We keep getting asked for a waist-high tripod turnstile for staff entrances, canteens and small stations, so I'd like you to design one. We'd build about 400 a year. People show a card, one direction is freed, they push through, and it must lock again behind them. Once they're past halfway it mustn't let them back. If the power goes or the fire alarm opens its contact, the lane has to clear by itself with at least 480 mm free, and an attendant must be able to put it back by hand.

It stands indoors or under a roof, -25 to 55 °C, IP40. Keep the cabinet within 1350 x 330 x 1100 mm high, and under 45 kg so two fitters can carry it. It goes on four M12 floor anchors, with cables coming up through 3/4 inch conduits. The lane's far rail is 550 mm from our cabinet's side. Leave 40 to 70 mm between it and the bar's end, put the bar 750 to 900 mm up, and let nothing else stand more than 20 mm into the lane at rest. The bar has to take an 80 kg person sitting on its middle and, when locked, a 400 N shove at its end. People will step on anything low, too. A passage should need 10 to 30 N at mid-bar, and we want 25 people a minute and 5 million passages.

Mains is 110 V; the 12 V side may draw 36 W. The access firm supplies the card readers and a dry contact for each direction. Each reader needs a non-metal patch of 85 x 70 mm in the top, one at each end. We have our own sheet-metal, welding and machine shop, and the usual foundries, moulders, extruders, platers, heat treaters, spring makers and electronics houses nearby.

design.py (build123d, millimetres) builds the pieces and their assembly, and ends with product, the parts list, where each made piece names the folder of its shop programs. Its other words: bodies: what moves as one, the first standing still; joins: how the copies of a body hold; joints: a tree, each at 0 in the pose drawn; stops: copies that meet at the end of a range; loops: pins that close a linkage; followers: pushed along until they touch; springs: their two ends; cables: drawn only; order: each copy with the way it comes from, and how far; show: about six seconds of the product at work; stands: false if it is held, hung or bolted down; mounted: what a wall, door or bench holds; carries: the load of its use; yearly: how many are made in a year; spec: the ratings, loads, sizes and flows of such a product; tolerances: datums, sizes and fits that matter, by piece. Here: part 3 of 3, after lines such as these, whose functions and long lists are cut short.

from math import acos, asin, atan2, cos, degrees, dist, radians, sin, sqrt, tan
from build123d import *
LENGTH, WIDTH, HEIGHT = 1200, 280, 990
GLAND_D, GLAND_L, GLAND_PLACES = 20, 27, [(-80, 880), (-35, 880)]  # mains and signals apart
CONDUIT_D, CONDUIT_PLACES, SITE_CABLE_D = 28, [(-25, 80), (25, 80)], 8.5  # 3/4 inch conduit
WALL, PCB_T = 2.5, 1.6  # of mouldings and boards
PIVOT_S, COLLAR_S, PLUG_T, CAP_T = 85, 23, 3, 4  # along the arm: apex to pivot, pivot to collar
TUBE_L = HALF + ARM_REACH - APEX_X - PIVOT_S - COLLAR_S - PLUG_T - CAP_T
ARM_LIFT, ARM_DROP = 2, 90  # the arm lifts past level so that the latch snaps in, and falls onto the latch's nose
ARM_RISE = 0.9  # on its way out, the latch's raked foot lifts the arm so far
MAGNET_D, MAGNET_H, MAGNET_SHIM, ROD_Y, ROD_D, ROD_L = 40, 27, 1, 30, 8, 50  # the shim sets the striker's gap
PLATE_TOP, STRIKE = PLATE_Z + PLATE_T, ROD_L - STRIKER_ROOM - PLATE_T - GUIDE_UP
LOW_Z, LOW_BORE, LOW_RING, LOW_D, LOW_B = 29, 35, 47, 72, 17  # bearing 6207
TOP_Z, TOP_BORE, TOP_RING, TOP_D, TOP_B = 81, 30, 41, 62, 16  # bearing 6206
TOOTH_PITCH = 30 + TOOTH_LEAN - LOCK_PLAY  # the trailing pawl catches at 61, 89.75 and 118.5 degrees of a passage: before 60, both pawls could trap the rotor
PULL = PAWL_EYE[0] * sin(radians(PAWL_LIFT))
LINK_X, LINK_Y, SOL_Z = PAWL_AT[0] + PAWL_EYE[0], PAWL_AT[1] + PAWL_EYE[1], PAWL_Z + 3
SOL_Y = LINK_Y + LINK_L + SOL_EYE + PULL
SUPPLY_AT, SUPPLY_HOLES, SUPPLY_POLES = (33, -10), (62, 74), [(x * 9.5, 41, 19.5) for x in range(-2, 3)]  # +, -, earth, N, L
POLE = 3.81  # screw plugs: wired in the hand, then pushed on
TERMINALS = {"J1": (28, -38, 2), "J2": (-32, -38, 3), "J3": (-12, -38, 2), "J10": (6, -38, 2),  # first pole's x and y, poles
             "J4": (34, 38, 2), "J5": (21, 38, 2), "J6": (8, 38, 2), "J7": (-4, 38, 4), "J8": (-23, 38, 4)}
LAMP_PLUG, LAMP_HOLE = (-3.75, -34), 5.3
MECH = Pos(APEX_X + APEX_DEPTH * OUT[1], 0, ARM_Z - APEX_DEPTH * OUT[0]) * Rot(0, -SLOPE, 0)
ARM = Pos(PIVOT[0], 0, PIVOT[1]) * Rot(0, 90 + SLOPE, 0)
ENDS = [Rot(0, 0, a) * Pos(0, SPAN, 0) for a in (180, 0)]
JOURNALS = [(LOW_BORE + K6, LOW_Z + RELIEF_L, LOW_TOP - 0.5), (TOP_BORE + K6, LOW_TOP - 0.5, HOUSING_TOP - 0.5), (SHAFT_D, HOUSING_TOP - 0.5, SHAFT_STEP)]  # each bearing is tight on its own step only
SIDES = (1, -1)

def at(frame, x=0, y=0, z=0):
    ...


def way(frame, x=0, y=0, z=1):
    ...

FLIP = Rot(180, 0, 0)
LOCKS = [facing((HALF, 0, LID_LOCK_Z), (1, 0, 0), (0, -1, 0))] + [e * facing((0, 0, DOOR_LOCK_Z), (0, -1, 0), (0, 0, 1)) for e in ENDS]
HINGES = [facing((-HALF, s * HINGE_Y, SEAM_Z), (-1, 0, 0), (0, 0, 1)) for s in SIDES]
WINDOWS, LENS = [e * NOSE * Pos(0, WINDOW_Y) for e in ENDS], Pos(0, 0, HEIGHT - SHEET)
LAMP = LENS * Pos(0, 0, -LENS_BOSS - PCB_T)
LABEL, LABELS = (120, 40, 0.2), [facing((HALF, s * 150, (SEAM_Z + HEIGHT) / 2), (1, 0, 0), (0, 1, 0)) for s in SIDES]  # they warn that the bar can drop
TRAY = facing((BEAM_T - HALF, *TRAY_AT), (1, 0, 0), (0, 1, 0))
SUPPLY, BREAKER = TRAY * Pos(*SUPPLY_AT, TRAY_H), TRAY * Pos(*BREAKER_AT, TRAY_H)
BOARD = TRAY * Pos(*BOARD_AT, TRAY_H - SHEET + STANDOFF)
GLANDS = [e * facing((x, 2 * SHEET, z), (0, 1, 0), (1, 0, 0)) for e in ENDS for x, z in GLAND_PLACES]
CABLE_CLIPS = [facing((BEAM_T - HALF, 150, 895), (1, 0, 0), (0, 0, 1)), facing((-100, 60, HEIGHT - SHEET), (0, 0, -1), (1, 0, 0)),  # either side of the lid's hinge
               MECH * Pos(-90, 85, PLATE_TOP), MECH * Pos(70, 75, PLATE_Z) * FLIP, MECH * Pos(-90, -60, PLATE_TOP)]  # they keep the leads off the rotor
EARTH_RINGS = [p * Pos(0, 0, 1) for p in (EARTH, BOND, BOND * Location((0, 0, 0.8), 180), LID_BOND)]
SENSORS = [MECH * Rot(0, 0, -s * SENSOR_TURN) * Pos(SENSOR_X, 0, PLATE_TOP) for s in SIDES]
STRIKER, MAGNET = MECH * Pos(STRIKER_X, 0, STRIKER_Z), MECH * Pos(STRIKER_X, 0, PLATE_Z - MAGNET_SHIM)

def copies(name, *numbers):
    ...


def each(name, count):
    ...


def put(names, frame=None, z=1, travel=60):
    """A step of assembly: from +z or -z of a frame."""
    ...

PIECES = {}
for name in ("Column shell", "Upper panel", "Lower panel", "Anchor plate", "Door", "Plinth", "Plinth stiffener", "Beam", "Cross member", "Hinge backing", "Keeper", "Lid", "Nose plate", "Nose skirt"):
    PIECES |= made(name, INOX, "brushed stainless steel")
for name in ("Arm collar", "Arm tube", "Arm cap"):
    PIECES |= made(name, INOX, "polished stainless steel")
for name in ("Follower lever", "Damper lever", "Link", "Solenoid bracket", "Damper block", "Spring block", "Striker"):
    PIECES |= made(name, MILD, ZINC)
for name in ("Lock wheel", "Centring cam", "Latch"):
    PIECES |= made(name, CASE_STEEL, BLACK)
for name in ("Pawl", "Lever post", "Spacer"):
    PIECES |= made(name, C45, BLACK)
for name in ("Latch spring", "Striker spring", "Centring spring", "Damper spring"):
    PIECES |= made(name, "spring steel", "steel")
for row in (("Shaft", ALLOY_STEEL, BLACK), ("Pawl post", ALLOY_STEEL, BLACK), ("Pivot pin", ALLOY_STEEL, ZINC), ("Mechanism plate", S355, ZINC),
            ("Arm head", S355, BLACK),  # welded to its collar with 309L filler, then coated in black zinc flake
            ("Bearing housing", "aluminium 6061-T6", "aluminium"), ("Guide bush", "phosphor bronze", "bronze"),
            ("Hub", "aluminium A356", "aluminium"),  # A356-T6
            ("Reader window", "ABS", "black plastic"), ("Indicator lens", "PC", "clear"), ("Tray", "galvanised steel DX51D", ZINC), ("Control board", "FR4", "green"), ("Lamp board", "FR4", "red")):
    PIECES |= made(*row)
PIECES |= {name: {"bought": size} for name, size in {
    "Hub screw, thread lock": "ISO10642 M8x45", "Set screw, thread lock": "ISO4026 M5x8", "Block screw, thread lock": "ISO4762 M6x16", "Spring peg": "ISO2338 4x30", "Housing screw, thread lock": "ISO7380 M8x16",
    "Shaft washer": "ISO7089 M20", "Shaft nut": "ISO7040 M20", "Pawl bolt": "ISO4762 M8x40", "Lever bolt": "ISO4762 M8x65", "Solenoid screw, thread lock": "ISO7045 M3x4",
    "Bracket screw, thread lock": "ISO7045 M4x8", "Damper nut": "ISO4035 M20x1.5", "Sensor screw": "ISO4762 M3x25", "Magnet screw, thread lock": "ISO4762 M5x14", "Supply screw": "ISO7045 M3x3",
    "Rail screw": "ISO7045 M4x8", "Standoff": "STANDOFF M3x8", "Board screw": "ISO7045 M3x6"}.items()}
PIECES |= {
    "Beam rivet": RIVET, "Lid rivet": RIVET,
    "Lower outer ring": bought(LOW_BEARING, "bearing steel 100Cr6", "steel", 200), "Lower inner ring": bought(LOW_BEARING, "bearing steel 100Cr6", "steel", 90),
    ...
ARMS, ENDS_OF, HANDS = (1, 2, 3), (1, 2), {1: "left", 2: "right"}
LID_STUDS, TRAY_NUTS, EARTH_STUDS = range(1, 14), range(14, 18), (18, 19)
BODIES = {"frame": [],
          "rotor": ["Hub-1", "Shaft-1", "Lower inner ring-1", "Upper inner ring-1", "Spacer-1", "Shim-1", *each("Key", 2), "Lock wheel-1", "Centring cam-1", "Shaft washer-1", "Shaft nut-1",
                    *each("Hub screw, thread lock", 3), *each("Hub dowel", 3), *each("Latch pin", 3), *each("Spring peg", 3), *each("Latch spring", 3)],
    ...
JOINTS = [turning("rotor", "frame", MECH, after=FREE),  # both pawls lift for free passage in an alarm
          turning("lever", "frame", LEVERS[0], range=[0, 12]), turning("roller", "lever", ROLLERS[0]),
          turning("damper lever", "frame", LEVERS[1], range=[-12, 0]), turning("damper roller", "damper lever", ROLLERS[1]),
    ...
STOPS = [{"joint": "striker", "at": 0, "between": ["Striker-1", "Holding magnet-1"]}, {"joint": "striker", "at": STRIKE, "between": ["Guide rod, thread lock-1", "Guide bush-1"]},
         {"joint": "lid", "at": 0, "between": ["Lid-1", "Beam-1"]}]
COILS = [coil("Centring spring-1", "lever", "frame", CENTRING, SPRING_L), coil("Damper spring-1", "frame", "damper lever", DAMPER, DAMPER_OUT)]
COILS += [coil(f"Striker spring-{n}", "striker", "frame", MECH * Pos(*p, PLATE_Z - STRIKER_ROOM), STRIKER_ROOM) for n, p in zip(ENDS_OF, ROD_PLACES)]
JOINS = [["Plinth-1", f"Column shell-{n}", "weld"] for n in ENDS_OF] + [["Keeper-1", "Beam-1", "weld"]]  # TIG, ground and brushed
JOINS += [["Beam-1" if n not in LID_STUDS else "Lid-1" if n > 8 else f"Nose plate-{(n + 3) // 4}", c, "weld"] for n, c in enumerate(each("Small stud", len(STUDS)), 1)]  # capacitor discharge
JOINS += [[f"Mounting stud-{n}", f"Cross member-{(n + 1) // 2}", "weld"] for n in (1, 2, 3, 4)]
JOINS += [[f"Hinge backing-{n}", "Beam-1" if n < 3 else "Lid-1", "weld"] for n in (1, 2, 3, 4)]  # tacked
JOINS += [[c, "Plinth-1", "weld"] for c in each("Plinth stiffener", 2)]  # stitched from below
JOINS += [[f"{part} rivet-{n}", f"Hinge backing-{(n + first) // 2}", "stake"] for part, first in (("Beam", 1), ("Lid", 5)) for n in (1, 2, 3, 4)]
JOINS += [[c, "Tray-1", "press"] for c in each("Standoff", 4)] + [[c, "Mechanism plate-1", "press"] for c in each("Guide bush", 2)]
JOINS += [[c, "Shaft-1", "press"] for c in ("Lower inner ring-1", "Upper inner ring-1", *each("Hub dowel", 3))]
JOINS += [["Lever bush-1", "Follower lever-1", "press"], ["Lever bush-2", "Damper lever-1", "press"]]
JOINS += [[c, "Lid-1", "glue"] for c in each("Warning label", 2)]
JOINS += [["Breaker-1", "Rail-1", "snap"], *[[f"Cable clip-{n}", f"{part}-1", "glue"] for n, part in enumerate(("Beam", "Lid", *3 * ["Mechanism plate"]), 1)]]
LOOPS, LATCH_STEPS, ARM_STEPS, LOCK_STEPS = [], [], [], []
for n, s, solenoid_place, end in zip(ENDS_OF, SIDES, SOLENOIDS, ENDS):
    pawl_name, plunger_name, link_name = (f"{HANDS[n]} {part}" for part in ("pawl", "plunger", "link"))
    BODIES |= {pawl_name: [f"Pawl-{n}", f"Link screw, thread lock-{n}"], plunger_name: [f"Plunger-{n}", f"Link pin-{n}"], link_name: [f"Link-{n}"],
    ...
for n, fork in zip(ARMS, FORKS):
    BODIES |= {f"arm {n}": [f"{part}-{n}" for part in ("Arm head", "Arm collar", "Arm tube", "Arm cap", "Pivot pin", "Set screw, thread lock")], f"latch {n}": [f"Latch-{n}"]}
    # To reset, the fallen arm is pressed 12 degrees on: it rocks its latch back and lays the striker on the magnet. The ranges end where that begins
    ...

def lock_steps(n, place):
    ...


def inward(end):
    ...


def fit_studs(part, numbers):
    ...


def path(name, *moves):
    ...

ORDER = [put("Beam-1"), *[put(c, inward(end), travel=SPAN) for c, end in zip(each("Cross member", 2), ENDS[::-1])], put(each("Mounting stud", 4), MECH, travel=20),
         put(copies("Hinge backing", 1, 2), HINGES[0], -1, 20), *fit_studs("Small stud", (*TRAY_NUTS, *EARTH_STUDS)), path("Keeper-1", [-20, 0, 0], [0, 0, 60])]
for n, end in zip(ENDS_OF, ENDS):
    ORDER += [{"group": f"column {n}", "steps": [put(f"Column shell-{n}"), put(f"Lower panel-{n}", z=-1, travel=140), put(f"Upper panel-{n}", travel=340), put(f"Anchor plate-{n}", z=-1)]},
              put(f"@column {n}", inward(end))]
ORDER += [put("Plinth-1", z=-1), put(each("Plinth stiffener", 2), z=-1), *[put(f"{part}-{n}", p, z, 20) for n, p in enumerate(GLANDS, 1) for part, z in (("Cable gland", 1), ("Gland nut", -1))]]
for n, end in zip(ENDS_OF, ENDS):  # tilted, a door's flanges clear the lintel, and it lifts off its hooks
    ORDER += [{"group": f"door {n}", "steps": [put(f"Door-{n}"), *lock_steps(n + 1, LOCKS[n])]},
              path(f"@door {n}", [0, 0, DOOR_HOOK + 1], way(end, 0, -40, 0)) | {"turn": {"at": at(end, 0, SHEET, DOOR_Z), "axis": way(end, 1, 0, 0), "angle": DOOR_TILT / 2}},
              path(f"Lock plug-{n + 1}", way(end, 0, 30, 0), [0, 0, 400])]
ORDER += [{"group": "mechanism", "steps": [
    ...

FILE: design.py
          {"group": "hub", "steps": [put("Hub-1"), *LATCH_STEPS]}, put("@hub", MECH, -1), put(each("Hub screw, thread lock", 3), MECH, -1), *ARM_STEPS,

          {"group": "tray", "steps": [put("Tray-1"), put(each("Standoff", 4), TRAY, -1), put(["Power supply-1", "Terminal cover-1"], TRAY), put(each("Supply screw", 4), TRAY, -1), put("Rail-1", TRAY),
                                      put(each("Rail screw", 2), TRAY), put(each("Rail nut", 2), TRAY, -1), put("Breaker-1", TRAY),
                                      put("Control board-1", TRAY), put(each("Board screw", 4), TRAY)]},
          path("@tray", [20, 0, 0], [0, 0, 250]), put("Cable clip-1", CABLE_CLIPS[0], travel=20), *[put(f"Earth terminal-{n}", EARTH_RINGS[n - 1], travel=20) for n in (1, 2, 3)], *fit_studs("Stud nut", EARTH_STUDS),
          *[path(f"Stud nut-{n}", [20, 0, 0], [70, 0, 70], [0, 0, 200]) for n in TRAY_NUTS]]
ORDER += [{"group": "lid", "steps": [
              put("Lid-1"), put(copies("Hinge backing", 3, 4), HINGES[0], -1, 20), *[put(f"Nose skirt-{n}", inward(e)) for n, e in zip(ENDS_OF, ENDS)], put(each("Nose plate", 2)),
              *fit_studs("Small stud", LID_STUDS), *[put(f"Reader window-{n}", w, -1, 20) for n, w in zip(ENDS_OF, WINDOWS)], put("Indicator lens-1", z=-1), put("Lamp board-1", z=-1), put("Cable clip-2", z=-1),
              put("Earth terminal-4", z=-1, travel=20), *fit_studs("Stud nut", LID_STUDS), *lock_steps(1, LOCKS[0]), put("Lock plug-1", LOCKS[0], -1, 30),
              put(each("Warning label", 2), LABELS[0], travel=20)]},
          path("@lid", [0, 14, 0], [0, 0, 80]), *[put([f"Fixed leaf-{n}", f"Moving leaf-{n}"], HINGES[0]) for n in ENDS_OF], put(each("Beam rivet", 4) + each("Lid rivet", 4), HINGES[0])]


def wire(colour, *points, d=2, lid_from=99):
    return {"d": d, "finish": f"{colour} plastic", "through": [["lid" if n >= lid_from else "frame", p] for n, p in enumerate(points)]}


def pole(name, n):
    """A terminal of the control board, and the way out of it."""
    x, y, _ = TERMINALS[name]
    side = 1 if y > 0 else -1
    return [at(BOARD, x - side * n * POLE, y + side * out, PCB_T + up) for out, up in ((0, 0), (6, 4), (18, 8))]


def supply_pole(n):
    x, y, z = SUPPLY_POLES[n]
    return [at(SUPPLY, x, y + 22, z + 6), at(SUPPLY, x, y + 10, z + 1.5), at(SUPPLY, x, y, z)]


def loom(n):
    """Along the back wall and over the mechanism plate's rear edge."""
    return [[-108 + 2.2 * n, 190, 862], at(MECH, -98 + 2.2 * n, 140, PLATE_TOP + 29)]


def clipped(clip, x, z=5):
    return [at(CABLE_CLIPS[clip - 1], x, y, z) for y in (-12, 12)]


def site_cable(colour, n):
    """From its conduit in a foot, up the column, and through a quarter circle of six diameters into its gland."""
    end, foot, r = ENDS[n // 2], CONDUIT_PLACES[n % 2], 6 * SITE_CABLE_D
    bend = [GLANDS[n] * Pos(0, r, GLAND_L) * Rot(-a, 0, 0) * Pos(0, -r, 0) for a in range(90, -1, -15)]
    places = [end * Pos(*foot) * FLIP, *bend, GLANDS[n] * Pos(0, 0, -16)]
    return {"d": SITE_CABLE_D, "finish": f"{colour} plastic", "through": [["frame", at(p), way(p, z=-1)] for p in places]}


FIRE_GLAND, GLAND, SIGNAL_GLAND = GLANDS[1:]
SHEATH_END, LUGS = at(GLAND, z=-16), [[at(p, 17, 0, 2), at(p, 32, 0, 12)] for p in EARTH_RINGS]
CABLES = [site_cable("black", 2), site_cable("grey", 3), site_cable("red", 1),  # sheathed as far as their glands, so the doors need no earth
          wire("green", SHEATH_END, at(GLAND, 30, 0, -35), *LUGS[0][::-1]),
          wire("green", *LUGS[1], *supply_pole(2)),
          wire("green", *LUGS[2], [-75, 385, 915], [-60, 370, 955], *LUGS[3][::-1], lid_from=3)]  # slack for the lid
for n, (line, low) in enumerate((("white", "red"), ("black", "black"))):
    x = 18 * n - 9
    CABLES += [wire(line, SHEATH_END, at(GLAND, -8, 0, -28), at(BREAKER, x, 58, 25), at(BREAKER, x, 41, 25)),
               wire(line, at(BREAKER, x, -41, 25), at(BREAKER, x, -55, 25), at(BREAKER, -26, -50, 25 + 3 * n), at(BREAKER, -26, 45, 25 + 3 * n), *supply_pole(3 + n)),
               wire(low, *pole("J1", n), at(SUPPLY, -49, -45, 15 + 3 * n), at(SUPPLY, -49, 55, 15 + 3 * n), *supply_pole(n)),
               wire(low, *pole("J6", n), *loom(4 + n), at(MECH, 20, 138, 133), at(MECH, 65 + 3 * n, 116, 103), at(MECH, 65 + 3 * n, 107, 81), *clipped(4, 3 * n - 1.5),
                    at(MECH, 67, 50, 70), at(MECH, 67, 10, 70), at(MAGNET, -MAGNET_D / 2, 0, 3 * n - 12))]
    by_damper = [*clipped(3, 3 * n - 1.5, 6.4)[::-1], at(MECH, -97 + 3 * n, 0, PLATE_TOP + 4), *clipped(5, 3 * n - 1.5)[::-1], at(MECH, -68, -102 + 3 * n, PLATE_TOP + 9)]
    for name, s, by in zip(("J4", "J5"), SIDES, ([], by_damper)):
        CABLES += [wire(low, *pole(name, n), *loom(n + 1 - s), *by, *[at(MECH, LINK_X - x, s * SOL_Y + 3 * n, SOL_Z) for x in (28, 10.5)])]
for n, (name, k) in enumerate((name, k) for name in ("J2", "J3") for k in range(TERMINALS[name][2])):  # to the access panel
    CABLES += [wire("yellow", *pole(name, k), [-80, 290, 735 + 1.5 * n], [-30, 400, 790 + 1.5 * n], at(SIGNAL_GLAND, z=-45), at(SIGNAL_GLAND, z=-16), d=1.4)]
for n in range(2):  # the fire loop has a cable of its own, through the cross members to the near column
    CABLES += [wire("red", *pole("J10", n), *[at(MECH, -140, y, 36 + 3 * n) for y in (170, -170)], at(FIRE_GLAND, z=-70), at(FIRE_GLAND, z=-16), d=1.4)]
for m, sensor_place in enumerate(SENSORS):
    for n, (colour, k) in enumerate((("red", 0), ("yellow", 1 + m), ("black", 3))):
        CABLES += [wire(colour, *pole("J7", k), *loom(6 + n), *clipped(3, 2 * n - 2, 3 + 1.5 * m)[::-1], at(MECH, -101, 50 - 30 * m, PLATE_TOP + 10 + 2 * n),
                        *[at(sensor_place, -x, 0, 7 + 2 * n) for x in (46, 36)], d=1.4)]
for n, colour in enumerate(("red", "black", "yellow", "white")):
    x = 1.5 * n - 2.25
    CABLES += [wire(colour, *pole("J8", n), [-118, 195, 890 + 2 * n], *clipped(1, x), [-90 + 2 * n, 130, 905], [-65 + 2 * n, 125, 955],
                    *clipped(2, x), *[at(LAMP, LAMP_PLUG[0] + 2.5 * n, LAMP_PLUG[1] + y, z) for y, z in ((40, -20), (0, -14), (0, 0))], d=1.4, lid_from=7)]


def passage(free, trailing, start, sense):
    """One solenoid frees the way; each tooth lifts the other pawl, which falls in behind it."""
    move = lambda seconds, angle, lift: {"move": {"rotor": start + sense * angle, trailing: -lift * PULL}, "seconds": seconds, "steady": True}
    steps = [{"move": {free: -PULL}, "seconds": 0.2}, move(0.5, 38, 0)]
    for catch in (119 - n * TOOTH_PITCH for n in (2, 1, 0)):
        steps += [move(0.1, catch - 21, 0), move(0.1, catch - 13, 0.95), move(0.15, catch, 0.95), move(0.03, catch, 0)]
    return [*steps, move(0.1, 120, 0), {"move": {free: 0}, "seconds": 0.2}]


SHOW = [{"light": True, "seconds": 0.3}, *passage("left plunger", "right plunger", 0, 1), *passage("right plunger", "left plunger", 120, -1),
        {"light": False, "seconds": 0.3}, {"move": {"striker": STRIKE / 2, "arm 1": -ARM_RISE}, "seconds": 0.1}, {"move": {"striker": STRIKE}, "seconds": 0.1}, {"move": {"arm 1": ARM_DROP}, "seconds": 0.8}]
MID_ARM, ARM_END = (at(MECH * ARM, z=COLLAR_S + PLUG_T + part * TUBE_L) for part in (0.5, 1))
product = {
    "name": "Tripod turnstile", "yearly": 400, "pieces": PIECES, "bodies": BODIES, "joins": JOINS, "joints": JOINTS, "stops": STOPS, "loops": LOOPS, "springs": COILS, "order": ORDER, "cables": CABLES, "show": SHOW,
    "followers": [{"joint": "lever", "between": ["Roller-1", "Centring cam-1"], "toward": -1}, {"joint": "damper lever", "between": ["Roller-2", "Centring cam-1"], "toward": -1},
                  {"joint": "damper", "between": ["Damper rod-1", "Damper lever-1"], "toward": 1}, {"joint": "latch 1", "between": ["Latch-1", "Striker-1"], "toward": -1}],
    "carries": [{"on": ["Arm tube-1"], "newtons": 785}], "stands": False, "mounted": each("Anchor plate", 2),
    "tolerances": {"Shaft": {"features": [{"at": [d / 2, 0, end - 5], "size": [-0.008, 0.005]} for d, _, end in JOURNALS[:2]]},
                   "Bearing housing": {"features": [{"at": [d / 2, 0, z + 5], "size": "H7"} for d, z in ((LOW_D, LOW_Z), (TOP_D, TOP_Z))]}},
    "spec": {"size": [None, LENGTH, HEIGHT], "volts": 110, "watts": 36, "ip": 40, "celsius": [-25, 55],
             "loads": [{"on": "Arm tube-1", "newtons": 785, "way": [0, 0, -1], "at": MID_ARM}, {"on": "Arm tube-1", "newtons": 400, "way": [0, 1, 0], "at": ARM_END}]}}
